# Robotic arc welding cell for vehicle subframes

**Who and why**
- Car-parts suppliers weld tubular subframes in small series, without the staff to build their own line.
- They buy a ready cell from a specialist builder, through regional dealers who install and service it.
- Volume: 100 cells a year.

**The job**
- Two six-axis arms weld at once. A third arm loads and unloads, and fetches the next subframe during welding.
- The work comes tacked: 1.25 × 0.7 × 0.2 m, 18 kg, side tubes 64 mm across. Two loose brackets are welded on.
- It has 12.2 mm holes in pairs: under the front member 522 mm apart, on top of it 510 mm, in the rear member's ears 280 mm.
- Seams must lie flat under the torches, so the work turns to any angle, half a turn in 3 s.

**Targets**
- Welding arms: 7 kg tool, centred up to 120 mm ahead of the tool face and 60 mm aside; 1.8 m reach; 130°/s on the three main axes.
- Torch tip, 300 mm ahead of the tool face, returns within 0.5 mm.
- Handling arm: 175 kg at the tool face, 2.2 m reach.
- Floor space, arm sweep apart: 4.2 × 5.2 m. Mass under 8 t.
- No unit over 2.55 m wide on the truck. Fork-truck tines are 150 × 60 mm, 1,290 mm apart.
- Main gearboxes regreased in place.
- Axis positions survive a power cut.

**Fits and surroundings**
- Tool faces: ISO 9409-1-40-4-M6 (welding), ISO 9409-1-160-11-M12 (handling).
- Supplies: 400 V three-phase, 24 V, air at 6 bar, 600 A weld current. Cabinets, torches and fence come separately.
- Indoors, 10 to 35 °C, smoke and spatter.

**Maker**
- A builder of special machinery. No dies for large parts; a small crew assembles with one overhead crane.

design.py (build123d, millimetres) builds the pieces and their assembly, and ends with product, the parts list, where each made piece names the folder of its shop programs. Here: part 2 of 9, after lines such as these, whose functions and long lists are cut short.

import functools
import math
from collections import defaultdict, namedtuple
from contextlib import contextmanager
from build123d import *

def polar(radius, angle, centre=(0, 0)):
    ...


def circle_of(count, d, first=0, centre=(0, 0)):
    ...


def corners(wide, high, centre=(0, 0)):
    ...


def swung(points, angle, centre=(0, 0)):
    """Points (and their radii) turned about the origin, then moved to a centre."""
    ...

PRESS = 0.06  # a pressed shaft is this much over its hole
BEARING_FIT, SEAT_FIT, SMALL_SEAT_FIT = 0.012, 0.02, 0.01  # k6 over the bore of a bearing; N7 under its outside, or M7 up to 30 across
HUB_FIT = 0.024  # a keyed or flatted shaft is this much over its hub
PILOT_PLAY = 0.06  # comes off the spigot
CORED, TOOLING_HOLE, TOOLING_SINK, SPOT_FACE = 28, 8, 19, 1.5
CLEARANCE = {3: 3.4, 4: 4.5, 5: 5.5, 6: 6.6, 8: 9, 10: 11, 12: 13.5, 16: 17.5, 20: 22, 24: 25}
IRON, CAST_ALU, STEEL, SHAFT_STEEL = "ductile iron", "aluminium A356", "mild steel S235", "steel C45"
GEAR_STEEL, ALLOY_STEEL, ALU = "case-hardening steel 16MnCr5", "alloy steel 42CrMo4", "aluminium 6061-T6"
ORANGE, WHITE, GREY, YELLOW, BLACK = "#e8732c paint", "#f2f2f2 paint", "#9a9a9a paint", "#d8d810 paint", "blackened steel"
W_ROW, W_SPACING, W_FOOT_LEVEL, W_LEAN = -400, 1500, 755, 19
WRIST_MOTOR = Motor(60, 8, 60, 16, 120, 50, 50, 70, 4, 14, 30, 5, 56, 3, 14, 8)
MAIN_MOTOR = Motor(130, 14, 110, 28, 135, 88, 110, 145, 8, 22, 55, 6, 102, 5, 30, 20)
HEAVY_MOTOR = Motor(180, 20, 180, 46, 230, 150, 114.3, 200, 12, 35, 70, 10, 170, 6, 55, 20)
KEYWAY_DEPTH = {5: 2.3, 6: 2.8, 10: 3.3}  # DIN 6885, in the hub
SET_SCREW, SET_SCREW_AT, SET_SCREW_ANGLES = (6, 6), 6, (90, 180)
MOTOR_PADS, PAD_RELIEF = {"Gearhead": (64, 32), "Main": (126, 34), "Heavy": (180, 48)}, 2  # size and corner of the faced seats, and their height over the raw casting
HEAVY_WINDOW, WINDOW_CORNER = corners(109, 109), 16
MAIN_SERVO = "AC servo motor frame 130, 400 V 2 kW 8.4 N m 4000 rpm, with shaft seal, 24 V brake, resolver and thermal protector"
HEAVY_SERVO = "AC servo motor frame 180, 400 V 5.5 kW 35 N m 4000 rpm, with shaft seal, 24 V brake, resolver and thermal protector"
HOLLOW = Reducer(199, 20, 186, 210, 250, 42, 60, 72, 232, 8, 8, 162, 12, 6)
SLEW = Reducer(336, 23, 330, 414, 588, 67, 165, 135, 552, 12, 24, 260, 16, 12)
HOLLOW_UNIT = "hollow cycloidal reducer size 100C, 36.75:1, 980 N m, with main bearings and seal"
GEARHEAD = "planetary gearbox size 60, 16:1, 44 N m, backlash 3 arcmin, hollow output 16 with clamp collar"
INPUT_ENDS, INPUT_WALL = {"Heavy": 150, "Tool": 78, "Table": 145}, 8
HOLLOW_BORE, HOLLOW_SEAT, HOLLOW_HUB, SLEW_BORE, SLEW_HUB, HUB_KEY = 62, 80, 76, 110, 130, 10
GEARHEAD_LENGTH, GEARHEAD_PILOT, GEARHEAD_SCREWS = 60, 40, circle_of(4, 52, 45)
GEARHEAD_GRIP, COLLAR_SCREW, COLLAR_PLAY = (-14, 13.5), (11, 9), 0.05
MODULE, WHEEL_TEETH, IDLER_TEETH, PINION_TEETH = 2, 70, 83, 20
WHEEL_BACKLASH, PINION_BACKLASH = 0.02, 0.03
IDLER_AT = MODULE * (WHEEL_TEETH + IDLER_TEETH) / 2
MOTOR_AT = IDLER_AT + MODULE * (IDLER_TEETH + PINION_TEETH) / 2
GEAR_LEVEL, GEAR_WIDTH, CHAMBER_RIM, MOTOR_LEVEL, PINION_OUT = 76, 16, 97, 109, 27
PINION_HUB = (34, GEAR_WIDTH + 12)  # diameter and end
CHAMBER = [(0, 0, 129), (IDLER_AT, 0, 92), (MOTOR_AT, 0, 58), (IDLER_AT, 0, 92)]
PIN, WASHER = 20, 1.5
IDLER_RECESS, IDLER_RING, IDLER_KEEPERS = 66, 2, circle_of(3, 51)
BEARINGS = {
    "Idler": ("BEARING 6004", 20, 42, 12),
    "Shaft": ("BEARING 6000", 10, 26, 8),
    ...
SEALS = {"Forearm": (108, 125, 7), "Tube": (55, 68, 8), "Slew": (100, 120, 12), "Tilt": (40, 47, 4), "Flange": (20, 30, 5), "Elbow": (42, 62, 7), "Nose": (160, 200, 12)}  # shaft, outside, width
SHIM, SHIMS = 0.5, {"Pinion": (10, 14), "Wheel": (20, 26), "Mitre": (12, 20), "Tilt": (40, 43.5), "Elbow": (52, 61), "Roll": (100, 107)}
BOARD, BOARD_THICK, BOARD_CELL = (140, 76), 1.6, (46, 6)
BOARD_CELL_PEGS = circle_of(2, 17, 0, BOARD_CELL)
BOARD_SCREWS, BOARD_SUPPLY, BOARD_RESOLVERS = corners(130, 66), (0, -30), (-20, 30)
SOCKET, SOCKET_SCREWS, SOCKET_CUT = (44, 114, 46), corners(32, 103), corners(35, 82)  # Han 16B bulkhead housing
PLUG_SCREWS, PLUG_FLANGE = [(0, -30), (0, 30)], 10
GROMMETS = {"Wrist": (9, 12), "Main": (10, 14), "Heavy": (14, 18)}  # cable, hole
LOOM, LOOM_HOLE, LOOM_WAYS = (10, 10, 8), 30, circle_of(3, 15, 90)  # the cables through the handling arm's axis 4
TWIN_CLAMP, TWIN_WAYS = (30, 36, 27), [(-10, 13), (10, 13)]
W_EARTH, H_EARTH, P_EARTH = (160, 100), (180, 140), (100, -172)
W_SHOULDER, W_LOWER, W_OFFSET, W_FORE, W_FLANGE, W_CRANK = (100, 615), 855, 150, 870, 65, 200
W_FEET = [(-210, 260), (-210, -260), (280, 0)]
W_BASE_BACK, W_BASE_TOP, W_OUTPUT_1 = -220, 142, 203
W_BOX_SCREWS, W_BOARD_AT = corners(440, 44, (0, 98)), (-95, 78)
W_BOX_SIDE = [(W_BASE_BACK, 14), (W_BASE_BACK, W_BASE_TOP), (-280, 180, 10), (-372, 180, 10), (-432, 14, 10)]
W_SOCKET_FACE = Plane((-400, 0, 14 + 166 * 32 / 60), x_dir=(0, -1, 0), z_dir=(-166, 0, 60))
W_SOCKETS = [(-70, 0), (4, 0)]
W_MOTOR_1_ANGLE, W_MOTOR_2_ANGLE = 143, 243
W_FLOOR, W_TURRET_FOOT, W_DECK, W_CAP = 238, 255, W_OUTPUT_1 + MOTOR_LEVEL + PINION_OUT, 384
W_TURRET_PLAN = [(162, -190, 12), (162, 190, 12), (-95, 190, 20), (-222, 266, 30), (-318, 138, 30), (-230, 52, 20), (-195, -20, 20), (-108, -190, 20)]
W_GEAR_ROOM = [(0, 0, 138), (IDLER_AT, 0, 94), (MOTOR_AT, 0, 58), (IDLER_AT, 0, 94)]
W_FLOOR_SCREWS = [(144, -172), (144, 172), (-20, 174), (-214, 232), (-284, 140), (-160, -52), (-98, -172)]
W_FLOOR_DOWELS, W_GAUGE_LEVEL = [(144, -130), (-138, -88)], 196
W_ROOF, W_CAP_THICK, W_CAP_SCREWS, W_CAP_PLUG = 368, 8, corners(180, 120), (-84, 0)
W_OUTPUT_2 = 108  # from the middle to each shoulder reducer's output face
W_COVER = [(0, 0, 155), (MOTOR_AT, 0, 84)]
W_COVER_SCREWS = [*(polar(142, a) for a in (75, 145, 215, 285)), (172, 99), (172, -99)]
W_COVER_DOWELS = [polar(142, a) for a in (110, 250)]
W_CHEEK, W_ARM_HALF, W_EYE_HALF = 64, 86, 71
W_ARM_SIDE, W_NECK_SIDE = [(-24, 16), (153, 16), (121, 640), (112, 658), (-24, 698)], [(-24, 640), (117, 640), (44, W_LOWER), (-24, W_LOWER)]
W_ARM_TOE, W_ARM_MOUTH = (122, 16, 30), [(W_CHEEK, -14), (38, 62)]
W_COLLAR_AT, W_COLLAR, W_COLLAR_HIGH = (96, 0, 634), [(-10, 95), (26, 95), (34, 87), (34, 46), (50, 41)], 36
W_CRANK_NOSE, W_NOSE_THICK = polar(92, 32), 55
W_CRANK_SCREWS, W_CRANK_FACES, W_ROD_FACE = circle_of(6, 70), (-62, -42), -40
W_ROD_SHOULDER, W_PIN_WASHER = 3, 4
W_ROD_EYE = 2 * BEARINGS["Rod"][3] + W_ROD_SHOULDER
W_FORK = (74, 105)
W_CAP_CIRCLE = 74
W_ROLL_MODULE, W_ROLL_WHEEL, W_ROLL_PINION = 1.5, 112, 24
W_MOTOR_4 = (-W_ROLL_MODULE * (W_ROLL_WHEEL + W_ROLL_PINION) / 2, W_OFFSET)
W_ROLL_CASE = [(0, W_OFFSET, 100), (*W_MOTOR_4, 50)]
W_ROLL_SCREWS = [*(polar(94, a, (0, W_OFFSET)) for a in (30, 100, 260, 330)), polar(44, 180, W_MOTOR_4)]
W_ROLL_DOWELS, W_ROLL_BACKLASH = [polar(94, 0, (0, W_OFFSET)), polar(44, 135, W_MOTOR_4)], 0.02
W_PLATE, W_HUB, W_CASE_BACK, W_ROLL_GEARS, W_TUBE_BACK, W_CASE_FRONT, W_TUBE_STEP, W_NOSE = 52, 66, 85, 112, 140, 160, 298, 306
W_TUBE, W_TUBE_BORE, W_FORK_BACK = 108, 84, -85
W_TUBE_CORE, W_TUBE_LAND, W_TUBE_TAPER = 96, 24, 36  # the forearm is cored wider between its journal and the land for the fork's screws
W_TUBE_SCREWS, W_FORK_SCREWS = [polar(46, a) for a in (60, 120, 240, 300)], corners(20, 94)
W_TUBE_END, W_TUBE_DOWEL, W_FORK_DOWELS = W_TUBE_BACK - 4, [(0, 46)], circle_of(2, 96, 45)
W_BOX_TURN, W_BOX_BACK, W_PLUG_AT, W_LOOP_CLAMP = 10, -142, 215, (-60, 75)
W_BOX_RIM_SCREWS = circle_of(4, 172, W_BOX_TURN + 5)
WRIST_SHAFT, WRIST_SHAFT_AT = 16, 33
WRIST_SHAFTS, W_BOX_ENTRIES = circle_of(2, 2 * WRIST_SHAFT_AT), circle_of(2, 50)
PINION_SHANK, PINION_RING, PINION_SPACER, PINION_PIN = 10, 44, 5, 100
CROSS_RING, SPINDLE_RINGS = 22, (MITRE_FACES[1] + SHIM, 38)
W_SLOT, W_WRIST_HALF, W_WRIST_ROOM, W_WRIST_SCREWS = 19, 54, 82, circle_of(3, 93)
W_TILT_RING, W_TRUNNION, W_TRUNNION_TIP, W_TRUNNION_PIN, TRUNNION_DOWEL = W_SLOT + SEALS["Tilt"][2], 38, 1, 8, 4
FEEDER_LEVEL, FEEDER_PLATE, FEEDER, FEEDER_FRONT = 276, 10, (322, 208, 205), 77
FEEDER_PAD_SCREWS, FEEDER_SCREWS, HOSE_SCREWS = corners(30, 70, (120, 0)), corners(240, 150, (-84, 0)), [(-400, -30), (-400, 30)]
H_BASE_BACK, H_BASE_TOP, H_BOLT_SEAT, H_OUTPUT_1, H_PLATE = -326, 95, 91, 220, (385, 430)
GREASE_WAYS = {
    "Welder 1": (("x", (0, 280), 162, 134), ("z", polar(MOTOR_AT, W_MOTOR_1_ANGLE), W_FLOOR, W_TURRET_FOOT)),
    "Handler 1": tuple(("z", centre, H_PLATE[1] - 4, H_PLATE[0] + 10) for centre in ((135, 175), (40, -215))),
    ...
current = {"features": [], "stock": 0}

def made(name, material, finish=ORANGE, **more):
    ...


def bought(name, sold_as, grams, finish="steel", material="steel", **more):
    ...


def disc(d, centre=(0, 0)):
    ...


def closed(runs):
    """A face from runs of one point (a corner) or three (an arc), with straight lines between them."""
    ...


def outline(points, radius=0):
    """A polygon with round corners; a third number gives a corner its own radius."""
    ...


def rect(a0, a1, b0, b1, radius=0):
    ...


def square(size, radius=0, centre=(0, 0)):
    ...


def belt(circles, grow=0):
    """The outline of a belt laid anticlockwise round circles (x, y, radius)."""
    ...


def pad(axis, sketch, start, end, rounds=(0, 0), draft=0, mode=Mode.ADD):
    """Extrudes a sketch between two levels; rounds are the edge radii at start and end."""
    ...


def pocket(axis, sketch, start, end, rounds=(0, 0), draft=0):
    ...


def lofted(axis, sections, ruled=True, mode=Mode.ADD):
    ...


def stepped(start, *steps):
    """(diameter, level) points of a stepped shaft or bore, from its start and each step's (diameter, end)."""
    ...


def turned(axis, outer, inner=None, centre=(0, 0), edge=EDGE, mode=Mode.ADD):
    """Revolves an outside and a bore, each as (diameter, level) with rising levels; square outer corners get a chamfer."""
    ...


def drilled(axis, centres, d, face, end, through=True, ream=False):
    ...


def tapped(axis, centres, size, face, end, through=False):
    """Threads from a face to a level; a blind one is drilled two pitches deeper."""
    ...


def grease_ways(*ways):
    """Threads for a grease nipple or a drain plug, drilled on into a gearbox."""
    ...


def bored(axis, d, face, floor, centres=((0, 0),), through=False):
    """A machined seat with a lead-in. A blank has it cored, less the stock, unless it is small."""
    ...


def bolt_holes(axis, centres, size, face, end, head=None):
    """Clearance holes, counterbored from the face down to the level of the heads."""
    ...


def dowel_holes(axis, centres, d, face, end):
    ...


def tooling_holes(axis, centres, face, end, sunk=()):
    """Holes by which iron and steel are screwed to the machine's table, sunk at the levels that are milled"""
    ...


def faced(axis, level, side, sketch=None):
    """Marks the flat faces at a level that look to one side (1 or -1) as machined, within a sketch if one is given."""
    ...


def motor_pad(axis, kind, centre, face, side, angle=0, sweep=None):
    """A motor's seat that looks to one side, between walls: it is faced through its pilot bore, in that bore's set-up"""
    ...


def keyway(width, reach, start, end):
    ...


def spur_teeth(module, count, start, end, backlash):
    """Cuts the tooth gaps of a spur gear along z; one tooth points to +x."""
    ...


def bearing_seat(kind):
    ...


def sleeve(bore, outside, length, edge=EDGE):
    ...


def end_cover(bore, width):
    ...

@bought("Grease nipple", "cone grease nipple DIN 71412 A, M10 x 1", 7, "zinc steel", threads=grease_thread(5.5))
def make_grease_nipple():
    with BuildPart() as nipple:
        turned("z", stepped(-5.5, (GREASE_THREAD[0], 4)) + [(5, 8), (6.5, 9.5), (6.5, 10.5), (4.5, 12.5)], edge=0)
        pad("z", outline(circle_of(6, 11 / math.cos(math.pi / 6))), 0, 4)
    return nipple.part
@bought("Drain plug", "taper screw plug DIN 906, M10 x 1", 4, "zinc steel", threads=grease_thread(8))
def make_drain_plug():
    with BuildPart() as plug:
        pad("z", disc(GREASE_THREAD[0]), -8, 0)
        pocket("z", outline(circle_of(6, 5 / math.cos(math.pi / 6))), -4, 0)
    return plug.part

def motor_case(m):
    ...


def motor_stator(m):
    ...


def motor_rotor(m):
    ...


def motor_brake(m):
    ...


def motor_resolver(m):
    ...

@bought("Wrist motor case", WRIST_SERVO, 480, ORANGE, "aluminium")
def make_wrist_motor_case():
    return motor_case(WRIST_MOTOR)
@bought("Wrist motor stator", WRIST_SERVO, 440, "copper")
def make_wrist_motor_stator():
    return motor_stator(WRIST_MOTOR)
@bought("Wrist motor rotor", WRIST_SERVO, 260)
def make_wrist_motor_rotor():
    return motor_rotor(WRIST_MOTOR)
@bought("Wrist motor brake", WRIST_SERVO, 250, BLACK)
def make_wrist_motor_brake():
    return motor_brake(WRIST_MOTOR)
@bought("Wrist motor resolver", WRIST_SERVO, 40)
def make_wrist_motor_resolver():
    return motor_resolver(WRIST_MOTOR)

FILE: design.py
@bought("Main motor case", MAIN_SERVO, 2400, ORANGE, "aluminium")
def make_main_motor_case():
    return motor_case(MAIN_MOTOR)


@bought("Main motor stator", MAIN_SERVO, 1600, "copper")
def make_main_motor_stator():
    return motor_stator(MAIN_MOTOR)


@bought("Main motor rotor", MAIN_SERVO, 1100)
def make_main_motor_rotor():
    return motor_rotor(MAIN_MOTOR)


@bought("Main motor brake", MAIN_SERVO, 950, BLACK)
def make_main_motor_brake():
    return motor_brake(MAIN_MOTOR)


@bought("Main motor resolver", MAIN_SERVO, 150)
def make_main_motor_resolver():
    return motor_resolver(MAIN_MOTOR)


@bought("Heavy motor case", HEAVY_SERVO, 10500, ORANGE, "aluminium")
def make_heavy_motor_case():
    return motor_case(HEAVY_MOTOR)


@bought("Heavy motor stator", HEAVY_SERVO, 7900, "copper")
def make_heavy_motor_stator():
    return motor_stator(HEAVY_MOTOR)


@bought("Heavy motor rotor", HEAVY_SERVO, 5300)
def make_heavy_motor_rotor():
    return motor_rotor(HEAVY_MOTOR)


@bought("Heavy motor brake", HEAVY_SERVO, 4600, BLACK)
def make_heavy_motor_brake():
    return motor_brake(HEAVY_MOTOR)


@bought("Heavy motor resolver", HEAVY_SERVO, 700)
def make_heavy_motor_resolver():
    return motor_resolver(HEAVY_MOTOR)


@made("Motor cover", CAST_ALU)
def make_motor_cover():
    """Closes the back of a frame 130 motor and holds its plugs."""
    size, height, wall = 128, 33, 5
    screws = circle_of(4, MAIN_MOTOR.lid, 45)
    with BuildPart() as cover:
        pad("z", square(size, 34), 0, height, (0, 4), draft=2)
        pocket("z", disc(MAIN_MOTOR.bore), 0, height - wall, (0, 6), draft=4)
        faced("z", 0, -1)
        bolt_holes("z", screws, 5, height, 0, head=height - 8)
        drilled("x", [(0, 14)], GROMMETS["Main"][1], size / 2, 36)  # cable entry
    return cover.part


def keyed_bore(m, start, end):
    keyway(m.key, m.shaft / 2 + KEYWAY_DEPTH[m.key], start, end)


def outward(angle):
    """The plane through the z axis that looks outward at an angle; its y is that z."""
    return Plane((0, 0, 0), x_dir=(*polar(1, angle + 90), 0), z_dir=(*polar(1, angle), 0))


def set_screw_holes(m, d, end):
    """Threads through the hub of a gear on a motor's shaft"""
    for angle in SET_SCREW_ANGLES:
        tapped(outward(angle), [(0, end - SET_SCREW_AT)], SET_SCREW[0], d / 2, m.shaft / 2 - 1, through=True)


def motor_seat(axis, m, centre, face, back, angle=0):
    """Pilot bore and tapped holes for a motor, through a wall."""
    bored(axis, m.pilot, face, back, [centre], through=True)
    tapped(axis, circle_of(4, m.bolts, 45 + angle, centre), m.screw, face, back, through=True)


def heavy_pilot(axis, centre, mouth, face, window=HEAVY_WINDOW):
    """The pilot bore of a frame 180 motor; its cored corners let the facing cutter's arbor out to the screws"""
    pocket(axis, outline(swung(window, 0, centre), WINDOW_CORNER), mouth, face + math.copysign(current["stock"], face - mouth))
    bored(axis, HEAVY_MOTOR.pilot, mouth, face, [centre], through=True)


def inner_motor_seat(axis, centre, face, back, angle=0):
    """Pilot bore and tapped holes for a frame 130 motor on a gear chamber, whose pilot is bored from the chamber's side."""
    m = MAIN_MOTOR
    bored(axis, m.pilot, back, face, [centre], through=True)
    tapped(axis, circle_of(4, m.bolts, 45 + angle, centre), m.screw, face, face + math.copysign(14, back - face))


# ---------------------------------------------------------------- Reducers


def case_screws(r, centre=(0, 0), angle=0):
    return circle_of(r.case_count, r.case_bolts, 180 / r.case_count + angle, centre)


def output_screws(r, centre=(0, 0), angle=0):
    return circle_of(r.out_count, r.out_bolts, angle, centre)


def hollow_output(r, bore, hub, head):
    with BuildPart() as output:
        turned("z", stepped(0, (r.output - PILOT_PLAY, r.lip), (r.carrier, r.length)), stepped(0, (bore, r.lip), (hub + 12.2, r.length - 8), (hub + 6.1, r.length)))
        tapped("z", output_screws(r, angle=180 / r.out_count), r.out_screw, 0, 2.2 * r.out_screw)
        bolt_holes("z", output_screws(r), r.out_screw, r.length, 0, head=head)
    return output.part


def hollow_input(r, bore, hub, level, width):
    with BuildPart() as gear:
        turned("z", stepped(r.lip + 0.5, (hub + 12, r.length - 8.2), (hub + 6, level), (hub + PRESS, level + width)), stepped(r.lip + 0.5, (bore, level + width)))
        pad("z", rect(hub / 2 - 2, hub / 2 + 3, -HUB_KEY / 2 + 0.02, HUB_KEY / 2 - 0.02), level, level + width - 1)
    return gear.part


@bought("Hollow reducer case", HOLLOW_UNIT, 6500)
def make_hollow_reducer_case():
    r = HOLLOW
    with BuildPart() as case:
        turned("z", stepped(r.lip + 0.1, (r.body - PILOT_PLAY, r.under), (r.flange, r.over), (r.body, r.length)), stepped(r.lip + 0.1, (r.carrier + 0.1, r.length)))
        bolt_holes("z", case_screws(r), r.case_screw, r.over, r.under)
    return case.part


@bought("Hollow reducer output", HOLLOW_UNIT, 11900)
def make_hollow_reducer_output():
    return hollow_output(HOLLOW, HOLLOW_SEAT, HOLLOW_HUB, HOLLOW.length - 10)


@bought("Hollow reducer input", HOLLOW_UNIT, 1100)
def make_hollow_reducer_input():
    return hollow_input(HOLLOW, HOLLOW_BORE, HOLLOW_HUB, GEAR_LEVEL, GEAR_WIDTH)


def centre_tube(r, bore, kind, inside, length):
    """Is pressed into a hollow reducer's output and runs in a seal beyond the gears: it keeps the cables off the input, and the grease in"""
    with BuildPart() as tube:
        turned("z", stepped(0, (bore + PRESS, r.lip - 1), (SEALS[kind][0], length)), stepped(0, (inside, length)), edge=1)
    return tube.part


@made("Centre tube", SHAFT_STEEL, "steel")
def make_centre_tube():
    return centre_tube(HOLLOW, HOLLOW_SEAT, "Tube", 48, W_CAP - 2 - W_OUTPUT_1)


@made("Roll tube", SHAFT_STEEL, "steel")
def make_roll_tube():
    return centre_tube(HOLLOW, HOLLOW_SEAT, "Tube", 48, CHAMBER_RIM + SEALS["Tube"][2] + 3)


@made("Slew tube", SHAFT_STEEL, "steel")
def make_slew_tube():
    return centre_tube(SLEW, SLEW_HUB, "Slew", 90, H_PLATE[1] - H_OUTPUT_1)


@bought("Bore cap", "rubber-coated end cover 80 x 10, NBR", 40, "black rubber", "rubber NBR")
def make_bore_cap():
    """Closes a hollow reducer that no cable passes"""
    return end_cover(HOLLOW_SEAT, 10)


def solid_case(r):
    with BuildPart() as case:
        turned("z", stepped(r.under, (r.flange, r.over), (r.body - PILOT_PLAY, r.length)), stepped(r.under, (r.carrier + 0.1, r.length)))
        bolt_holes("z", case_screws(r), r.case_screw, r.under, r.over)
    return case.part


def solid_output(r, m):
    with BuildPart() as output:
        turned("z", stepped(0, (r.output - PILOT_PLAY, r.lip), (r.carrier, r.length)))
        pocket("z", disc(m.shaft + 16.2), r.lip, r.length)
        tapped("z", output_screws(r), r.out_screw, 0, 2.2 * r.out_screw)
    return output.part


def solid_input(r, m, end):
    with BuildPart() as gear:
        turned("z", stepped(r.lip + 0.5, (m.shaft + 2 * INPUT_WALL, end)), stepped(r.lip + 0.5, (m.shaft + HUB_FIT, end)))
        keyed_bore(m, r.lip, end)
        set_screw_holes(m, m.shaft + 2 * INPUT_WALL, end)
    return gear.part


@bought("Gearhead case", GEARHEAD, 650, ORANGE)
def make_gearhead_case():
    m = WRIST_MOTOR
    with BuildPart() as case:
        pad("z", square(m.flange) & disc(80), -GEARHEAD_LENGTH, 0)
        turned("z", stepped(-1, (GEARHEAD_PILOT - PILOT_PLAY, 3)))
        turned("z", stepped(-GEARHEAD_LENGTH, (m.pilot, -14), (24.1, 3)), edge=0, mode=Mode.SUBTRACT)
        tapped("z", GEARHEAD_SCREWS, 5, 0, -11)
        tapped("z", circle_of(4, m.bolts, 45), m.screw, -GEARHEAD_LENGTH, -GEARHEAD_LENGTH + 11)
    return case.part


@bought("Gearhead output", GEARHEAD, 300)
def make_gearhead_output():
    floor, mouth = GEARHEAD_GRIP
    with BuildPart() as carrier:
        turned("z", stepped(-29.6, (39, -14.1), (24, 4), (34, mouth)), stepped(-29.6, (0, floor - 1), (WRIST_SHAFT, mouth)), edge=1)
        pocket("z", rect(-0.5, 0.5, 0, 20), 4, mouth)
        pocket("x", disc(7.5, COLLAR_SCREW), 8, 20)
    return carrier.part


@bought("Gearhead input", GEARHEAD, 80)
def make_gearhead_input():
    m, back, front = WRIST_MOTOR, -56, -29.8
    with BuildPart() as sun:
        turned("z", stepped(back, (26, -38), (m.pilot - 0.2, front)), stepped(back, (m.shaft + HUB_FIT, front)), edge=0)
        keyed_bore(m, back, front)
    return sun.part


# ---------------------------------------------------------------- Gear train


def gear_chamber(axis, level, centre, angle):
    """Cuts the chamber of the greased gears, the reducer's seat and the idler's boss. level(z) is a height in the reducer's frame."""
    r, idler = HOLLOW, polar(IDLER_AT, angle, centre)
    pocket(axis, belt(swung(CHAMBER, angle, centre)) - disc(34, idler), level(r.length - 2), level(CHAMBER_RIM))
    pocket(axis, disc(40, idler), level(r.length), level(CHAMBER_RIM))
    faced(axis, level(r.length), level(1) - level(0), disc(40, idler))
    bored(axis, r.flange + 2, level(r.length - 2), level(r.under), [centre])
    bored(axis, r.body, level(r.under), level(4), [centre], through=True)
    tapped(axis, case_screws(r, centre, angle), r.case_screw, level(r.under), level(r.under - 15))
    drilled(axis, [idler], PIN, level(r.length), level(r.length - 22), through=False, ream=True)


def output_seat(axis, face, inward, centre=(0, 0), deep=3, through=False):
    """The recess and tapped holes by which a link sits on a hollow reducer's output."""
    bored(axis, HOLLOW.output, face - deep * inward, face, [centre])
    tapped(axis, output_screws(HOLLOW, centre), HOLLOW.out_screw, face, face + (22 if through else 21) * inward, through)


@made("Motor pinion", GEAR_STEEL, "steel")
def make_motor_pinion():
    m, (_, end) = MAIN_MOTOR, PINION_HUB
    with BuildPart() as gear:
        turned("z", stepped(0, (MODULE * (PINION_TEETH + 2), GEAR_WIDTH), PINION_HUB), stepped(0, (m.shaft, end)))
        spur_teeth(MODULE, PINION_TEETH, 0, GEAR_WIDTH, PINION_BACKLASH)
        keyed_bore(m, 0, end)
        set_screw_holes(m, *PINION_HUB)
    return gear.part


@made("Idler gear", ALLOY_STEEL, "steel")
def make_idler_gear():
    """Its bearing's outer ring lies between a shoulder and three screwed washers"""
    with BuildPart() as gear:
        turned("z", stepped(0, (MODULE * (IDLER_TEETH + 2), GEAR_WIDTH)), stepped(0, (IDLER_RECESS, IDLER_RING), (bearing_seat("Idler"), 14), (37, GEAR_WIDTH)))
        tapped("z", IDLER_KEEPERS, 4, IDLER_RING, GEAR_WIDTH, through=True)
        spur_teeth(MODULE, IDLER_TEETH, 0, GEAR_WIDTH, WHEEL_BACKLASH)
    return gear.part


@made("Input wheel", ALLOY_STEEL, "steel")
def make_input_wheel():
    with BuildPart() as gear:
        turned("z", stepped(0, (MODULE * (WHEEL_TEETH + 2), GEAR_WIDTH)), stepped(0, (HOLLOW_HUB, GEAR_WIDTH)))
        spur_teeth(MODULE, WHEEL_TEETH, 0, GEAR_WIDTH, WHEEL_BACKLASH)
        keyway(HUB_KEY, HOLLOW_HUB / 2 + 3.3, 0, GEAR_WIDTH)
    return gear.part


@made("Idler pin", ALLOY_STEEL, "steel")
def make_idler_pin():
    with BuildPart() as pin:
        turned("z", stepped(-19, (PIN + PRESS, 0), (26, 6), (PIN + BEARING_FIT, 18)))
        tapped("z", [(0, 0)], 4, 18, 8)
    return pin.part


def end_washer(d):
    with BuildPart() as washer:
        pad("z", disc(d) - disc(CLEARANCE[4]), 0, WASHER)
    return washer.part


@made("End washer", STEEL, BLACK)
def make_end_washer():
    return end_washer(24)


@made("Small washer", STEEL, BLACK)
def make_small_washer():
    return end_washer(14)


# ---------------------------------------------------------------- Electrics


@made("Measurement board", "FR4", "green")
def make_measurement_board():
    """Excites and reads an arm's six resolvers and a seventh for the positioner, and keeps their turn counts on a backup cell"""
    with BuildPart() as board:
        pad("z", outline(corners(*BOARD)), 0, BOARD_THICK)
        drilled("z", BOARD_SCREWS + BOARD_CELL_PEGS, 3.2, BOARD_THICK, 0)
    return board.part


@bought("Base socket", "Han 16B bulkhead housing with keyed modular insert and earth contact, 500 V 35 A, with signal and air modules", 420, "#f0a060 paint", "aluminium")
def make_base_socket():
    wide, long, high = SOCKET
    with BuildPart() as socket:
        pad("z", outline(corners(wide, long), 4), 0, 5)
        pad("z", outline(corners(wide, long - 20), 4), 5, high, (0, 2))
        pocket("z", outline([(-16, -42), (16, -42), (16, 34), (8, 42), (-16, 42)], 2), high - 14, high)
        bolt_holes("z", SOCKET_SCREWS, 4, 5, 0)
    return socket.part


@bought("Harness plug", "keyed modular harness plug and socket block, 500 V 35 A, with signal and air modules", 160, "black plastic", "PA6")
def make_harness_plug():
    return flanged_block()


def flanged_block():
    with BuildPart() as block:
        pad("z", rect(-20, 20, -36, 36, 3), 0, PLUG_FLANGE)
        pad("z", rect(-20, 20, -23, 23, 2), PLUG_FLANGE, 34)
        bolt_holes("z", PLUG_SCREWS, 5, PLUG_FLANGE, 0)
    return block.part


@bought("Gripper valve", "valve block 24 V with two bistable 5/2 solenoid valves, sensor inputs and bus node", 300, "black plastic", "aluminium")
def make_gripper_valve():
    return flanged_block()

@bought("Earth lug", "crimp ring terminal M6 for 6 mm2, with toothed washer", 3, "zinc steel", "copper")
def make_earth_lug():
    with BuildPart() as lug:
        pad("z", disc(12) + rect(0, 18, -3, 3) - disc(6.4), 0, 1)
        pad("x", disc(5, (0, 3)), 10, 18)
    return lug.part


def grommet(kind):
    cable_d, hole = GROMMETS[kind]
    return sleeve(cable_d + 0.2, hole + 0.4, 14, edge=0)


@bought("Wrist grommet", "rubber cable bush 6 x 9 x 14", 1, "black rubber", "rubber NBR")
def make_wrist_grommet():
    return grommet("Wrist")


@bought("Main grommet", "rubber cable bush 8 x 12 x 14", 1, "black rubber", "rubber NBR")
def make_main_grommet():
    return grommet("Main")


@bought("Heavy grommet", "rubber cable bush 12 x 15 x 14", 1, "black rubber", "rubber NBR")
def make_heavy_grommet():
    return grommet("Heavy")


@bought("Loom grommet", "slit rubber sealing insert 30 x 14 for three cables", 8, "black rubber", "rubber NBR")
def make_loom_grommet():
    with BuildPart() as insert:
        pad("z", disc(LOOM_HOLE + 2) - [disc(d, way) for d, way in zip(LOOM, LOOM_WAYS)], 0, 14)
    return insert.part


@bought("Twin clamp", "DIN 3015-3 twin cable clamp for 2 x 9", 20, "black plastic", "PA6")
def make_twin_clamp():
    long, wide, high = TWIN_CLAMP
    with BuildPart() as clamp:
        pad("x", rect(-wide / 2, wide / 2, 0, high, 2) - [disc(GROMMETS["Wrist"][0], way) for way in TWIN_WAYS], -long / 2, long / 2)
        bolt_holes("z", [(0, 0)], 6, high, 0)
    return clamp.part


# ---------------------------------------------------------------- Welding arm


@made("Welder base", IRON)
def make_welder_base():
    radius, wall, sole = 258, 18, 14
    with BuildPart() as base:
        pad("z", (disc(2 * radius) & rect(-60, 300, -300, 300)) + outline([(-59, -251), (-59, 251), (W_BASE_BACK + 8, 232), (W_BASE_BACK + 8, -232)]), sole, W_BASE_TOP)
        lofted("z", [(W_BASE_TOP, outline(circle_of(10, 290, 18))), (160, outline(circle_of(10, 250, 18)))])
        turned("z", stepped(150, (204, 175), (216, 220)), edge=0)
        for side in (1, -1):
            pad("z", belt([(-210, side * 260, 38), (20, side * 228, 34)]), sole, 47)
            pad("y", outline([(-180, 40), (35, 40), (35, 97), (-180, 49)]), side * 225, side * 262)
            pad("x", outline([(side * 220, 40), (side * 290, 40), (side * 290, 49), (side * 220, 104)]), -182, -166)
            pad("y", outline([(240, 40), (302, 40), (302, 49), (250, 104)]), side * 22, side * 36)
        pad("z", outline([(220, -130), (304, -42, 10), (304, 42, 10), (220, 130)]), sole, 47)
        for foot in W_FEET:
            pad("z", disc(46, foot) if foot[1] == 0 else disc(72, foot), 0, sole)
        pad("z", rect(205, 280, -60, 60, 10), 0, sole)
        pad("x", rect(-230, 230, 52, W_BASE_TOP) + rect(-206, 206, sole, 60) - rect(-194, 194, 26, 130, 10), W_BASE_BACK + 8, W_BASE_BACK)
        for screw in swung(BOARD_SCREWS, 0, W_BOARD_AT):
            pad("x", disc(7, screw), W_BASE_BACK + 8, W_BASE_BACK)
        pocket("z", disc(2 * (radius - wall)) & rect(W_BASE_BACK + 28, 200, -300, 300), sole, W_BASE_TOP - wall, (0, 12))
        turned("z", [(130, 110), (120, 165), (70, 180), (70, 221)], edge=0, mode=Mode.SUBTRACT)
        pocket("x", rect(-15, 105, 40, 108, 15), W_BASE_BACK, -180)  # cable way
        faced("z", 0, -1)
        faced("z", 220, 1)
        bored("z", HOLLOW.output, 220, W_OUTPUT_1)
        bolt_holes("z", output_screws(HOLLOW, angle=30), HOLLOW.out_screw, W_BASE_TOP - wall, W_OUTPUT_1, head=W_OUTPUT_1 - 60)
        tooling_holes("z", corners(200, 280), W_BASE_TOP, W_BASE_TOP - wall)
        bolt_holes("z", W_FEET, 16, 0, 47)
        drilled("z", [(228, 0)], PIN, W_BASE_TOP, W_BASE_TOP - 24, through=False, ream=True)
        dowel_holes("y", [(0, W_GAUGE_LEVEL)], 8, 108, 92)  # a gauge pin through the turret's lug enters it at a quarter turn, where axis 1 is zeroed
        tapped("x", [W_EARTH], 6, W_BASE_BACK + 8, W_BASE_BACK + 21)
        tapped("x", W_BOX_SCREWS, 6, W_BASE_BACK, W_BASE_BACK + 14)
        tapped("x", swung(BOARD_SCREWS, 0, W_BOARD_AT), 3, W_BASE_BACK, W_BASE_BACK + 8)
    return base.part


@made("Zero pin", SHAFT_STEEL)
def make_zero_pin():
    """The turret's lug passes it at half a turn: the mark at which the turn count of axis 1 is set."""
    with BuildPart() as pin:
        turned("z", stepped(-20, (PIN + PRESS, 0), (36, 24), (34, 61)))
    return pin.part


@made("Connector box", CAST_ALU)
def make_connector_box():
    half, wall = 206, 8
    inside = [(W_BASE_BACK, 22), (W_BASE_BACK, 132), (-283, 172, 6), (-366, 172, 6), (-420, 22, 6)]
    with BuildPart() as box:
        pad("y", outline(W_BOX_SIDE), -half, half)
        pad("x", rect(-230, 230, 62, 134, 8), W_BASE_BACK, W_BASE_BACK - 10)
        pad("z", disc(26, (-284, 0)), 172, 199, (0, 4))
        pocket("y", outline(inside), wall - half, half - wall)
        faced("x", W_BASE_BACK, 1)
        bolt_holes("x", W_BOX_SCREWS, 6, W_BASE_BACK, W_BASE_BACK - 10)
        for socket in W_SOCKETS:
            pocket(W_SOCKET_FACE, outline(swung(SOCKET_CUT, 0, socket), 3), 1, -10)
        tapped(W_SOCKET_FACE, [p for socket in W_SOCKETS for p in swung(SOCKET_SCREWS, 0, socket)], 4, 0, -9, through=True)
    return box.part


@made("Turret floor", IRON)
def make_turret_floor():
    r, idler = HOLLOW, polar(IDLER_AT, W_MOTOR_1_ANGLE)
    seat, ring, boss = W_OUTPUT_1 + r.under, 222, W_OUTPUT_1 + r.length
    with BuildPart() as floor:
        pad("z", outline(W_TURRET_PLAN), W_FLOOR, W_TURRET_FOOT)
        pad("z", disc(280), W_FLOOR, ring)
        pad("z", rect(-203, -169, -20, 20, 5), W_FLOOR + 8, 185, (0, 3))
        pad("z", disc(36, idler), W_TURRET_FOOT, boss)
        pocket("z", belt(swung(W_GEAR_ROOM, W_MOTOR_1_ANGLE)) - disc(36, idler), W_TURRET_FOOT - 2, W_TURRET_FOOT)
        faced("z", W_TURRET_FOOT, 1)
        faced("z", boss, 1)
        bored("z", r.flange + 2, W_TURRET_FOOT - 2, seat)
        bored("z", r.body, seat, ring, through=True)
        tapped("z", case_screws(r, angle=W_MOTOR_1_ANGLE), r.case_screw, seat, seat - 15)
        drilled("z", [idler], PIN, boss, boss - 22, through=False, ream=True)
        tooling_holes("z", [(136, 94), (136, -94), (-124, -120)], W_TURRET_FOOT, W_FLOOR, [W_TURRET_FOOT])  # under the turret's solid wall, outside the grease
        grease_ways(GREASE_WAYS["Welder 1"][1])
        bolt_holes("z", W_FLOOR_SCREWS, 10, W_FLOOR, W_TURRET_FOOT, head=W_FLOOR + SPOT_FACE)
        drilled("z", W_FLOOR_DOWELS, 10, W_TURRET_FOOT, W_FLOOR, ream=True)
        drilled("x", [(0, W_GAUGE_LEVEL)], 8, -203, -169, ream=True)
    return floor.part


@made("Welder turret", IRON)
def make_welder_turret():
    rim, inner, motor = W_OUTPUT_2 + CHAMBER_RIM, W_OUTPUT_2 + 5, polar(MOTOR_AT, W_MOTOR_1_ANGLE)
    tower, shaft_end = [(-92, 300), (162, 300), (246, 556), (-56, 556)], polar(MOTOR_AT, W_MOTOR_2_ANGLE, W_SHOULDER)
    tube, seal_seat, seal_width = SEALS["Tube"]
    with BuildPart() as turret:
        pad("z", outline(W_TURRET_PLAN), W_TURRET_FOOT, W_DECK - 4, (0, 6))
        pad("z", outline(swung(corners(136, 136), W_MOTOR_1_ANGLE, motor), 20), W_DECK - 10, W_DECK)
        pad("y", outline([(-165, 325), (162, 300), (190, 384), (150, 378), (-112, 378)]), -110, 110)
        pad("z", rect(-104, 104, -74, 74, 12) + disc(192), 370, W_CAP)
        for side in (1, -1):
            pad("y", outline(tower, 4) - disc(244, W_SHOULDER), side * 108, side * 150)
            pad("y", outline(tower, 4), side * 149, side * 189)
            turned("y", sorted([(244, side * inner), (308, side * 150), (308, side * 160)], key=lambda p: p[1]), centre=W_SHOULDER, edge=0)
            pad("y", belt(swung(W_COVER, W_MOTOR_2_ANGLE, W_SHOULDER)), side * 152, side * rim)
            pad("y", outline([(-57, 550), (100, 550), (100, 772), (-56, 772, 30)]) - disc(36, (-24, 736)), side * 168, side * 188)  # lifting eye
            pad("y", rect(-5, 50, 262, 290, 4), side * 185, side * (rim - 2))  # calibration pad
        pocket("z", belt(swung(W_GEAR_ROOM, W_MOTOR_1_ANGLE)), W_TURRET_FOOT, W_DECK - 16, (0, 2))
        pocket("z", rect(-55, 100, -125, 125), W_TURRET_FOOT, W_DECK - 12)
        turned("z", [(270, 300), (260, 325), (184, 352), (180, W_ROOF)], edge=0, mode=Mode.SUBTRACT)
        for side in (1, -1):
            pocket("y", outline([(-62, W_TURRET_FOOT, 0), (126, W_TURRET_FOOT, 0), (140, 310), (186, 446), (-48, 446)], 10), side * 119, side * 166)
            pad("y", disc(54, shaft_end), side * 148, side * 167)
            pocket("y", disc(30, shaft_end), side * 159, side * rim)
            gear_chamber("y", lambda z: side * (W_OUTPUT_2 + z), W_SHOULDER, W_MOTOR_2_ANGLE)
            faced("y", side * rim, side)
            dowel_holes("y", swung(W_COVER_DOWELS, W_MOTOR_2_ANGLE, W_SHOULDER), 5, side * rim, side * (rim - 12))
            tapped("y", swung(W_COVER_SCREWS, W_MOTOR_2_ANGLE, W_SHOULDER), 6, side * rim, side * (rim - 14))
            tooling_holes("y", [(-43, 700), (10, 756)], side * 188, side * 168)
        tooling_holes("z", [(96, -42), (96, 42)], W_CAP, 338)
        tooling_holes("z", [(-124, -120)], W_TURRET_FOOT, W_DECK - 4, [W_TURRET_FOOT])
        faced("z", W_TURRET_FOOT, -1)
        faced("z", W_DECK, 1)
        inner_motor_seat("z", motor, W_DECK, W_DECK - 16, W_MOTOR_1_ANGLE)
        bored("z", seal_seat, W_ROOF, W_ROOF + seal_width)
        bored("z", tube + 3, W_ROOF + seal_width, W_CAP, through=True)
        tapped("z", W_FLOOR_SCREWS, 10, W_TURRET_FOOT, W_TURRET_FOOT + 22)
        dowel_holes("z", W_FLOOR_DOWELS, 10, W_TURRET_FOOT, W_TURRET_FOOT + 16)
        tapped("z", W_CAP_SCREWS, 6, W_CAP, W_CAP - 14)
        grease_ways(GREASE_WAYS["Welder 1"][0])
    return turret.part


@made("Turret cap", STEEL)
def make_turret_cap():
    with BuildPart() as cap:
        pad("z", rect(-104, 104, -74, 74, 12) + disc(192) - disc(52), 0, W_CAP_THICK)
        bolt_holes("z", W_CAP_SCREWS, 6, W_CAP_THICK, 0)
        tapped("z", swung(PLUG_SCREWS, 0, W_CAP_PLUG), 5, W_CAP_THICK, 0, through=True)
    return cap.part


@made("Shoulder cover", CAST_ALU)
def make_shoulder_cover():
    """Closes a shoulder gearbox and carries its motor; drawn in the reducer's frame."""
    crown, top = 76, 140
    with BuildPart() as cover:
        pad("z", belt(W_COVER), CHAMBER_RIM, MOTOR_LEVEL - 2, draft=3)
        pad("z", disc(163, (MOTOR_AT, 0)), MOTOR_LEVEL - 3, MOTOR_LEVEL, draft=3)
        revolve(Plane.XZ * closed([[(0, 105)], [(153, 105), (118, 127), (crown, top - 1)], [(crown - 1, top)], [(0, top)]]), Axis.Z)
        revolve(Plane.XZ * closed([[(0, CHAMBER_RIM)], [(129, CHAMBER_RIM), (104, 120), (70, 129)], [(0, 129)]]), Axis.Z, mode=Mode.SUBTRACT)
        faced("z", CHAMBER_RIM, -1)
        faced("z", MOTOR_LEVEL, 1)
        motor_seat("z", MAIN_MOTOR, (MOTOR_AT, 0), MOTOR_LEVEL, CHAMBER_RIM)
        if stock := current["stock"]:
            cored = MAIN_MOTOR.pilot - 2 * stock  # the pilot is cast with draft
            turned("z", stepped(CHAMBER_RIM, (MAIN_MOTOR.pilot, MOTOR_LEVEL)), [(cored - 1.5, CHAMBER_RIM), (cored, MOTOR_LEVEL)], (MOTOR_AT, 0), edge=0)
        bolt_holes("z", W_COVER_SCREWS, 6, 119, CHAMBER_RIM, head=CHAMBER_RIM + 8)
        drilled("z", W_COVER_DOWELS, 5, CHAMBER_RIM, 119, ream=True)
        tapped("z", circle_of(3, 136, 60), 6, top, 128, through=True)  # plugs for the grease gun
    return cover.part


@made("Welder lower arm", CAST_ALU)
def make_welder_lower_arm():
    wall, ring = 9, BEARINGS["Ring"]
    collar = Plane(W_COLLAR_AT).rotated((0, -W_LEAN, 0))
    with BuildPart() as arm:
        pad("y", outline(W_ARM_SIDE), -W_ARM_HALF, W_ARM_HALF, (5, 5))
        pad("y", outline(W_NECK_SIDE), 1 - W_EYE_HALF, W_EYE_HALF - 1, (4, 4))
        pad(collar, outline([(x, -y) for x, y in W_COLLAR] + W_COLLAR[::-1], 1.5), -W_COLLAR_HIGH / 2, W_COLLAR_HIGH / 2)
        pad("y", disc(92, (0, W_LOWER)), -W_EYE_HALF, W_EYE_HALF)
        pad("y", disc(2 * W_ARM_TOE[2], W_ARM_TOE[:2]), -W_CHEEK, W_CHEEK)
        for side in (1, -1):
            cheek = belt([(0, 0, 118), (90, 170, 26), (-90, 90, 22)]) + belt([(0, *W_ARM_TOE[1:]), W_ARM_TOE])
            pad("y", cheek, side * W_CHEEK, side * (W_ARM_HALF - 1))
        pad("y", disc(230), W_CHEEK + 5, W_OUTPUT_2 + 3)
        pocket("y", outline([(-15, 135), (137, 135), (113, 618), (-15, 682)]), wall - W_ARM_HALF, W_ARM_HALF - wall, (10, 10))
        pocket("y", outline([(-15, 590), (106, 590), (106, 645), (57, 790), (-15, 790)]), wall + 1 - W_EYE_HALF, W_EYE_HALF - 1 - wall, (8, 8))
        pocket("y", outline([(-40, -20), (136, -20), (136, 150), (-40, 172)]), -W_CHEEK, W_CHEEK)  # the crank swings here
        pocket("x", outline([(W_CHEEK, -20), *W_ARM_MOUTH, *((-y, z) for y, z in reversed(W_ARM_MOUTH)), (-W_CHEEK, -20)]), 130, 170)
        pocket("y", belt([(2, W_LOWER, 28), (24, 780, 26)]), -40, 40)
        pocket("y", disc(116), -100, 120)
        pocket("x", rect(16, 44, 745, 788, 13), 45, 95)  # cable way
        faced("y", W_OUTPUT_2 + 3, 1)
        output_seat("y", W_OUTPUT_2, -1)
        for side in (1, -1):
            tooling_holes("y", [(128, 6), (-93, 93)], side * (W_ARM_HALF - 1), side * W_CHEEK)
        bored("y", 234, -W_ARM_HALF - 1, -84)
        bored("y", bearing_seat("Ring"), -84, -84 + ring[3])
        for side in (1, -1):
            faced("y", side * W_EYE_HALF, side)
            drilled("y", [(0, W_LOWER)], BEARINGS["Elbow"][1], side * W_EYE_HALF, side * 40, ream=True)
    return arm.part


@made("Crank hub", SHAFT_STEEL)
def make_crank_hub():
    """Sits on the axis 3 reducer (z = 0) and carries the lower arm's second bearing and the crank."""
    end = W_OUTPUT_2 + W_CRANK_FACES[0]
    with BuildPart() as hub:
        turned("z", stepped(-3, (230, 22), (107, 24), (BEARINGS["Ring"][1] + BEARING_FIT, end)), stepped(-3, (HOLLOW.output, 0), (40, end)))
        tapped("z", output_screws(HOLLOW), HOLLOW.out_screw, 0, 22, through=True)
        tooling_holes("z", circle_of(2, HOLLOW.out_bolts, 30), 0, 22)
        bolt_holes("z", W_CRANK_SCREWS, 10, 0, end, head=14)
    return hub.part


@made("Crank", IRON)
def make_crank():
    with BuildPart() as crank:
        pad("z", belt([(-W_CRANK, 0, 34), (0, 0, 56)]) + belt([(0, 0, 56), (*W_CRANK_NOSE, 36)]), 0, 20)
        pad("z", disc(68, W_CRANK_NOSE), 20, W_NOSE_THICK)
        faced("z", 0, -1)
        faced("z", 20, 1, square(80, 0, (-W_CRANK, 0)))
        faced("z", W_NOSE_THICK, 1)
        tapped("z", W_CRANK_SCREWS, 10, 20, 0, through=True)
        drilled("z", [(-W_CRANK, 0)], PIN, 20, 0, ream=True)
    return crank.part


@made("Parallel rod", IRON)
def make_parallel_rod():
    """Each eye holds two tapered roller bearings back to back: their thrust presses the cups onto the shoulder between them"""
    _, _, seat, width = BEARINGS["Rod"]
    shank = [(-16, 0, 0), (18, 0, 0), (46, 170), (22, 700), (16, W_LOWER, 0), (-16, W_LOWER, 0), (-18, 700), (8, 170)]
    eyes = [(0, 0), (0, W_LOWER)]
    with BuildPart() as rod:
        pad("y", outline(shank, 300), 4, W_ROD_EYE - 4, (5, 5))
        for eye in eyes:
            pad("y", disc(68, eye), 0, W_ROD_EYE)
        for face, side in ((0, -1), (W_ROD_EYE, 1)):
            faced("y", face, side)
            bored("y", bearing_seat("Rod"), face, face - side * width, eyes)
        bored("y", seat - 6, width, width + W_ROD_SHOULDER, eyes, through=True)
        tooling_holes("y", [(24, 200), (6, 620)], 4, W_ROD_EYE - 4)
    return rod.part


@made("Rod pin", ALLOY_STEEL, "steel")
def make_rod_pin():
    """Its screw draws it onto its collar, so the fit is light enough for the aluminium."""
    end = 2 + W_ROD_EYE - 0.5
    with BuildPart() as pin:
        turned("z", stepped(-19, (PIN + PRESS / 2, 0), (48, 1.6)) + [(26, 2)] + stepped(2, (PIN + BEARING_FIT, end)), stepped(-19, (CLEARANCE[8], end)))
    return pin.part


@made("Rod spacer", SHAFT_STEEL, "steel")
def make_rod_spacer():
    """Is clamped between the cones, and lapped at assembly to 0.03 of preload"""
    return sleeve(PIN + 0.1, 26, W_ROD_SHOULDER, edge=0.2)


@made("Pin washer", SHAFT_STEEL, BLACK)
def make_pin_washer():
    with BuildPart() as washer:
        turned("z", [(26, 0), (48, 0.4), (48, W_PIN_WASHER)], stepped(0, (CLEARANCE[8], W_PIN_WASHER)))
    return washer.part


@made("Elbow shaft", ALLOY_STEEL, "steel")
def make_elbow_shaft():
    bore = BEARINGS["Elbow"][1]
    with BuildPart() as shaft:
        turned("z", stepped(-102, (bore + BEARING_FIT, -W_EYE_HALF - 2)) + stepped(-W_EYE_HALF, (bore + PRESS, W_EYE_HALF)) + stepped(W_EYE_HALF + 2, (bore + BEARING_FIT, 102)), edge=1)
    return shaft.part


@made("Elbow spacer", SHAFT_STEEL, "steel")
def make_elbow_spacer():
    """The elbow's seal runs on it."""
    return sleeve(35.05, SEALS["Elbow"][0], 13)


@made("Elbow cap", ALU)
def make_elbow_cap():
    """Its spigot preloads the elbow's tapered roller bearing through a shim."""
    with BuildPart() as cap:
        turned("z", stepped(SHIM - 3, (BEARINGS["Elbow"][2] - PILOT_PLAY, 0), (88, 13)) + [(82, 16)], stepped(SHIM - 3, (52, 6), (0, 16)))
        bolt_holes("z", circle_of(3, W_CAP_CIRCLE), 5, 16, 0, head=10)
    return cap.part

@made("Elbow housing", CAST_ALU)
def make_elbow_housing():
    axis, (inner, outer), ring = (0, W_OFFSET), W_FORK, BEARINGS["Ring"]
    cheek = [(-20, -44), (165, -34, 40), (262, 88, 10), (250, 108), (100, 108), (90, 44), (-20, 44)]
    with BuildPart() as housing:
        pad("x", belt(W_ROLL_CASE), W_CASE_BACK, 138)
        pad("x", belt([(-40, W_OFFSET, 60), (*W_MOTOR_4, 49)]), 137, W_CASE_FRONT - PAD_RELIEF, (0, 4))
        motor_pad("x", "Gearhead", W_MOTOR_4, W_CASE_FRONT, 1)
        turned("x", [(198, 137), (176, 155), (132, W_CASE_FRONT), (132, 272), (141, 278), (141, W_NOSE)], centre=axis, edge=0)
        pad("z", rect(94, 146, -48, 48, 8), 230, FEEDER_LEVEL)  # reaches up to the feeder plate
        for side in (1, -1):
            pad("y", outline(cheek, 6), side * inner, side * (outer - 3), (4, 4))
            pad("y", disc(94), side * (inner - 1), side * outer)
        pad("y", outline([(150, 84), (250, 84), (256, 92), (246, 112), (150, 112)]), -inner - 10, inner + 10)
        pad("y", belt([(-W_CRANK, 0, 36), (0, 0, 42)]), -inner - 1, 4 - outer, (4, 4))
        pad("y", disc(60, (-W_CRANK, 0)), -inner - 6, W_ROD_FACE - 2)
        pocket("x", square(300), -W_CRANK - 31, -W_CRANK - 40)  # it stands on this flat to be bored
        pocket("x", belt(W_ROLL_CASE, -12), W_CASE_BACK, 132)
        pocket("x", disc(70, W_MOTOR_4), 131, W_CASE_FRONT - 12)
        pocket("x", disc(117, axis), 130, W_NOSE)
        pocket("x", disc(172, axis) - disc(142, axis), 130, 146, (0, 5))
        faced("x", W_CASE_BACK, -1, rect(-160, 110, 72, 260) + rect(-45, 45, 40, 80))
        faced("x", W_NOSE, 1)
        bored("x", bearing_seat("Ring"), 132, W_TUBE_BACK + ring[3], [axis])
        bored("x", bearing_seat("Ring"), W_NOSE, W_TUBE_STEP - ring[3], [axis])
        bored("x", GEARHEAD_PILOT, W_CASE_FRONT - 12, W_CASE_FRONT, [W_MOTOR_4], through=True)
        bolt_holes("x", swung(GEARHEAD_SCREWS, 0, W_MOTOR_4), 5, W_CASE_FRONT - 12, W_CASE_FRONT)
        tapped("x", W_ROLL_SCREWS, 5, W_CASE_BACK, W_CASE_BACK + 13)
        tapped("z", FEEDER_PAD_SCREWS, 8, FEEDER_LEVEL, FEEDER_LEVEL - 20)
        drilled("y", [(-W_CRANK, 0)], PIN, W_ROD_FACE - 2, W_ROD_FACE - 25, through=False, ream=True)
        tapped("y", [(-W_CRANK, 0)], 8, W_ROD_FACE - 2, W_ROD_FACE - 46)
        tapped("z", swung(PLUG_SCREWS, 0, (W_PLUG_AT, 0)), 5, 84, 91)
        dowel_holes("x", W_ROLL_DOWELS, 5, W_CASE_BACK, W_CASE_BACK + 10)
        for side in (1, -1):
            faced("y", side * outer, side)
            bored("y", bearing_seat("Elbow"), side * outer, side * (inner - 1), through=True)
            tapped("y", circle_of(3, W_CAP_CIRCLE), 5, side * outer, side * (outer - 13))
    return housing.part


@made("Roll gear cover", ALU)
def make_roll_gear_cover():
    """Drawn flat: x is the arm's y, y the arm's z."""
    with BuildPart() as cover:
        pad("z", belt(W_ROLL_CASE), -15, 0)
        bored("z", SEALS["Forearm"][1], 0, -15, [(0, W_OFFSET)], through=True)
        bored("z", bearing_seat("Shaft"), 0, -9, [W_MOTOR_4])
        drilled("z", W_ROLL_DOWELS, 5, 0, -15, ream=True)
        bolt_holes("z", W_ROLL_SCREWS, 5, -15, 0, head=-9)
    return cover.part


@made("Welder forearm", IRON)
def make_welder_forearm():
    """Iron grows with heat as the steel wrist shafts do, which are fast at both of its ends."""
    end, journal, mouth = W_FORE + W_FORK_BACK, BEARINGS["Ring"][1], W_TUBE_BORE - 6
    back, front = W_TUBE_STEP - W_TUBE_TAPER / 2, end - W_TUBE_LAND + W_TUBE_TAPER / 3
    with BuildPart() as tube:
        turned("z", stepped(W_TUBE_END, (journal - PILOT_PLAY, W_TUBE_BACK)) + stepped(W_TUBE_BACK + 1, (journal + BEARING_FIT, W_TUBE_STEP), (W_TUBE, end)),
               stepped(W_TUBE_END, (W_TUBE_BORE, end)))
        if stock := current["stock"]:
            turned("z", [(journal + 2 * stock, W_TUBE_END), (journal + 2 * stock, back), (W_TUBE + 2 * stock, W_TUBE_STEP - stock), (W_TUBE + 2 * stock, end)], stepped(W_TUBE_END, (mouth, end)), edge=0)
        turned("z", [(mouth, back), (W_TUBE_CORE, back + W_TUBE_TAPER), (W_TUBE_CORE, front - W_TUBE_TAPER), (mouth, front)], edge=0, mode=Mode.SUBTRACT)
        faced("z", W_TUBE_END, -1)
        faced("z", end, 1)
        tapped("z", W_TUBE_SCREWS, 5, W_TUBE_END, W_TUBE_BACK + 14)
        dowel_holes("z", W_TUBE_DOWEL, 4, W_TUBE_END, W_TUBE_END + 8)
        tapped("z", W_FORK_SCREWS, 6, end, end - 22)
        dowel_holes("z", W_FORK_DOWELS, 5, end, end - 10)
    return tube.part


@made("Roll wheel", ALLOY_STEEL, "steel")
def make_roll_wheel():
    with BuildPart() as wheel:
        turned("z", stepped(W_HUB, (W_TUBE - PILOT_PLAY, W_ROLL_GEARS), (W_ROLL_MODULE * (W_ROLL_WHEEL + 2), W_ROLL_GEARS + GEAR_WIDTH), (SHIMS["Roll"][1], W_TUBE_BACK - SHIM)),
               stepped(W_HUB, (W_TUBE_BORE, W_TUBE_END), (BEARINGS["Ring"][1], W_TUBE_BACK - SHIM)))
        spur_teeth(W_ROLL_MODULE, W_ROLL_WHEEL, W_ROLL_GEARS, W_ROLL_GEARS + GEAR_WIDTH, W_ROLL_BACKLASH)
        bolt_holes("z", W_TUBE_SCREWS, 5, W_HUB, W_TUBE_END)
        dowel_holes("z", W_TUBE_DOWEL, 4, W_HUB, W_HUB + 8)
        dowel_holes("z", W_TUBE_DOWEL, 4, W_TUBE_END, W_TUBE_END - 8)
    return wheel.part


@made("Roll pinion", ALLOY_STEEL, "steel")
def make_roll_pinion():
    """Drawn in its gearhead's frame. Its far end runs in a bearing in the cover."""
    far, cover, (floor, mouth), (_, journal, _, width) = W_CASE_FRONT - W_ROLL_GEARS, W_CASE_FRONT - W_CASE_BACK, GEARHEAD_GRIP, BEARINGS["Shaft"]
    with BuildPart() as gear:
        turned("z", stepped(floor, (WRIST_SHAFT - COLLAR_PLAY, mouth), (22, far - GEAR_WIDTH), (W_ROLL_MODULE * (W_ROLL_PINION + 2), far), (15, cover), (journal + BEARING_FIT / 2, cover + width)))
        spur_teeth(W_ROLL_MODULE, W_ROLL_PINION, far - GEAR_WIDTH, far, W_ROLL_BACKLASH)
    return gear.part


@made("Motor plate", ALU)
def make_motor_plate():
    rim, size, (aside, level) = W_HUB + 2, 186, COLLAR_SCREW
    with BuildPart() as plate:
        turned("z", stepped(W_PLATE, (size, rim)), stepped(W_PLATE, (0, W_HUB), (W_TUBE, rim)))
        bored("z", GEARHEAD_PILOT, W_PLATE, W_HUB, WRIST_SHAFTS, through=True)
        bolt_holes("z", [p for shaft in WRIST_SHAFTS for p in swung(GEARHEAD_SCREWS, 0, shaft)], 5, rim, W_PLATE, head=W_PLATE + 8)
        bolt_holes("z", W_TUBE_SCREWS, 5, W_PLATE, W_HUB)
        drilled("z", W_TUBE_DOWEL, 4, W_HUB, W_PLATE, ream=True)
        tapped("z", W_BOX_RIM_SCREWS, 5, W_PLATE, rim, through=True)
        for side in (1, -1):
            drilled("x", [(side * aside, W_PLATE + level)], 5, side * size / 2, side * (WRIST_SHAFT_AT + 12))  # for the key to the clamp collar
    return plate.part


@made("Motor box", CAST_ALU)
def make_motor_box():
    back, size, wall = W_BOX_BACK, 148, 4
    section = lambda across, radius: outline(swung(corners(across, across), W_BOX_TURN), radius)
    with BuildPart() as box:
        pad("z", disc(186), W_PLATE, W_PLATE - 8)
        pad("z", section(size, 34), W_PLATE - 7, back + 30)
        pad("z", section(size + 8, 36), back + 38, back, (3, 6))
        for angle in (0, 90):
            pad("z", outline(swung(corners(size + 5, 10), W_BOX_TURN + angle), 2), W_PLATE - 30, back + 30)
        pocket("z", section(size - 2 * wall, 30), W_PLATE, back + 30)
        pocket("z", section(size + 8 - 2 * wall, 32), back + 38 - wall, back + wall, (0, 2))
        faced("z", W_PLATE, 1)
        bolt_holes("z", W_BOX_RIM_SCREWS, 5, W_PLATE, W_PLATE - 8)
        drilled("z", W_BOX_ENTRIES, GROMMETS["Wrist"][1], back, back + wall)  # cable entries
    return box.part


@made("Roll motor cover", CAST_ALU)
def make_roll_motor_cover():
    height, wall = 42, 5
    with BuildPart() as cover:
        pad("z", rect(-36, 36, -75, 50, 14), 0, height, (0, 5), draft=2)
        pocket("z", rect(-16, 16, -28, 28, 8), 0, height - wall, draft=3)
        faced("z", 0, -1)
        bolt_holes("z", circle_of(4, WRIST_MOTOR.lid, 45), 3, height, 0, head=29)
        drilled("y", [(0, 16)], GROMMETS["Wrist"][1], -75, -24)  # cable entry
    return cover.part


@made("Wrist shaft", SHAFT_STEEL, "steel")
def make_wrist_shaft():
    """A ground precision tube: clamped in its gearhead, and bonded and pinned to its pinion's shank."""
    back, front = W_PLATE + GEARHEAD_GRIP[0], W_FORE - PINION_RING - BEARINGS["Pinion"][3] - PINION_SPACER
    with BuildPart() as shaft:
        turned("z", stepped(back, (WRIST_SHAFT - COLLAR_PLAY, front)), edge=0.4)
        pocket("z", disc(PINION_SHANK), back, front)
        drilled("y", [(0, W_FORE - PINION_PIN)], 3, WRIST_SHAFT / 2, -WRIST_SHAFT / 2, ream=True)
    return shaft.part


@made("Pinion spacer", SHAFT_STEEL, "steel")
def make_pinion_spacer():
    return sleeve(10.2, 14.5, PINION_SPACER, edge=0.2)


@made("Pinion gland", SHAFT_STEEL, "steel")
def make_pinion_gland():
    """Holds a pinion's bearings on their shoulder; the forearm's end backs it."""
    return sleeve(20, bearing_seat("Pinion") + PRESS / 2, -W_FORK_BACK - PINION_RING - BEARINGS["Pinion"][3])


@made("Wrist fork", CAST_ALU)
def make_wrist_fork():
    cheek, sweep, floor = 111, 144, W_TILT_RING + BEARINGS["Tilt"][3]
    with BuildPart() as fork:
        turned("x", stepped(W_FORK_BACK, (W_TUBE + 4, -62), (W_TUBE - 4, -20)), edge=0)
        pad("y", disc(cheek), -W_WRIST_HALF, W_WRIST_HALF, (3, 3))
        pocket("y", disc(sweep) - rect(-90, 2 - PINION_RING, -16, 16, 8), -W_SLOT, W_SLOT)
        for side in (1, -1):
            pocket("y", (disc(sweep) - disc(cheek + 1)) & rect(-80, 0, side * 24, side * 80), -27, 27)  # room for the flange
        faced("x", W_FORK_BACK, -1)
        for side in (1, -1):
            faced("y", side * W_WRIST_HALF, side)
            bored("y", W_WRIST_ROOM, side * W_WRIST_HALF, side * floor)
            bored("y", bearing_seat("Tilt"), side * floor, side * W_TILT_RING)
            bored("y", SEALS["Tilt"][1], side * W_TILT_RING, side * W_SLOT, through=True)
            tapped("y", W_WRIST_SCREWS, 4, side * W_WRIST_HALF, side * (W_WRIST_HALF - 10))
        bored("x", bearing_seat("Pinion"), W_FORK_BACK, -PINION_RING, WRIST_SHAFTS)
        bored("x", 24, -PINION_RING, -28.5, WRIST_SHAFTS)
        bolt_holes("x", W_FORK_SCREWS, 6, -46, W_FORK_BACK, head=-70)
        dowel_holes("x", W_FORK_DOWELS, 5, W_FORK_BACK, W_FORK_BACK + 10)
    return fork.part


@made("Wrist cap", ALU)
def make_wrist_cap():
    with BuildPart() as cap:
        turned("z", stepped(-2, (W_WRIST_ROOM - PILOT_PLAY, 0), (104, 3)) + [(40, 7)], stepped(-2, (W_WRIST_ROOM - 5, 1), (28, 5), (0, 7)))
        bolt_holes("z", W_WRIST_SCREWS, 4, 7, 0, head=2)
    return cap.part


@made("Tilt housing", IRON)
def make_tilt_housing():
    half, nose, back, (inner, outer) = W_SLOT - 1, 52, -30, SPINDLE_RINGS
    shoulder = inner + BEARINGS["Flange"][3]
    with BuildPart() as housing:
        pad("y", disc(2 * nose + 4) & rect(back, nose, -30, 30, 22) + rect(10, nose, -22, 22), -half, half)
        faced("y", half, 1)
        faced("y", -half, -1)
        bored("y", W_TRUNNION, half, -half, through=True)
        for side in (1, -1):
            drilled("z", circle_of(2, 2 * W_TRUNNION_PIN, 90), TRUNNION_DOWEL, side * 30, side * (W_TRUNNION / 2 - 0.5), ream=True)
        bored("x", bearing_seat("Flange"), nose, outer)
        bored("x", 26, outer, shoulder, through=True)
        bored("x", bearing_seat("Flange"), back, shoulder)
    return housing.part


@bought("Spindle cap", "rubber-coated end cover 30 x 6, NBR", 5, ORANGE, "rubber NBR")
def make_spindle_cap():
    return end_cover(BEARINGS["Flange"][2], 6)


def trunnion_steps(*beyond):
    """The spigot in the tilt housing and the journal for seal, bearing and shim; then the steps beyond."""
    _, journal, _, width = BEARINGS["Tilt"]
    return stepped(W_TRUNNION_TIP, (W_TRUNNION + PRESS, W_SLOT - 1), (journal + BEARING_FIT, W_TILT_RING + width + SHIM), (SHIMS["Tilt"][1], 39), *beyond)
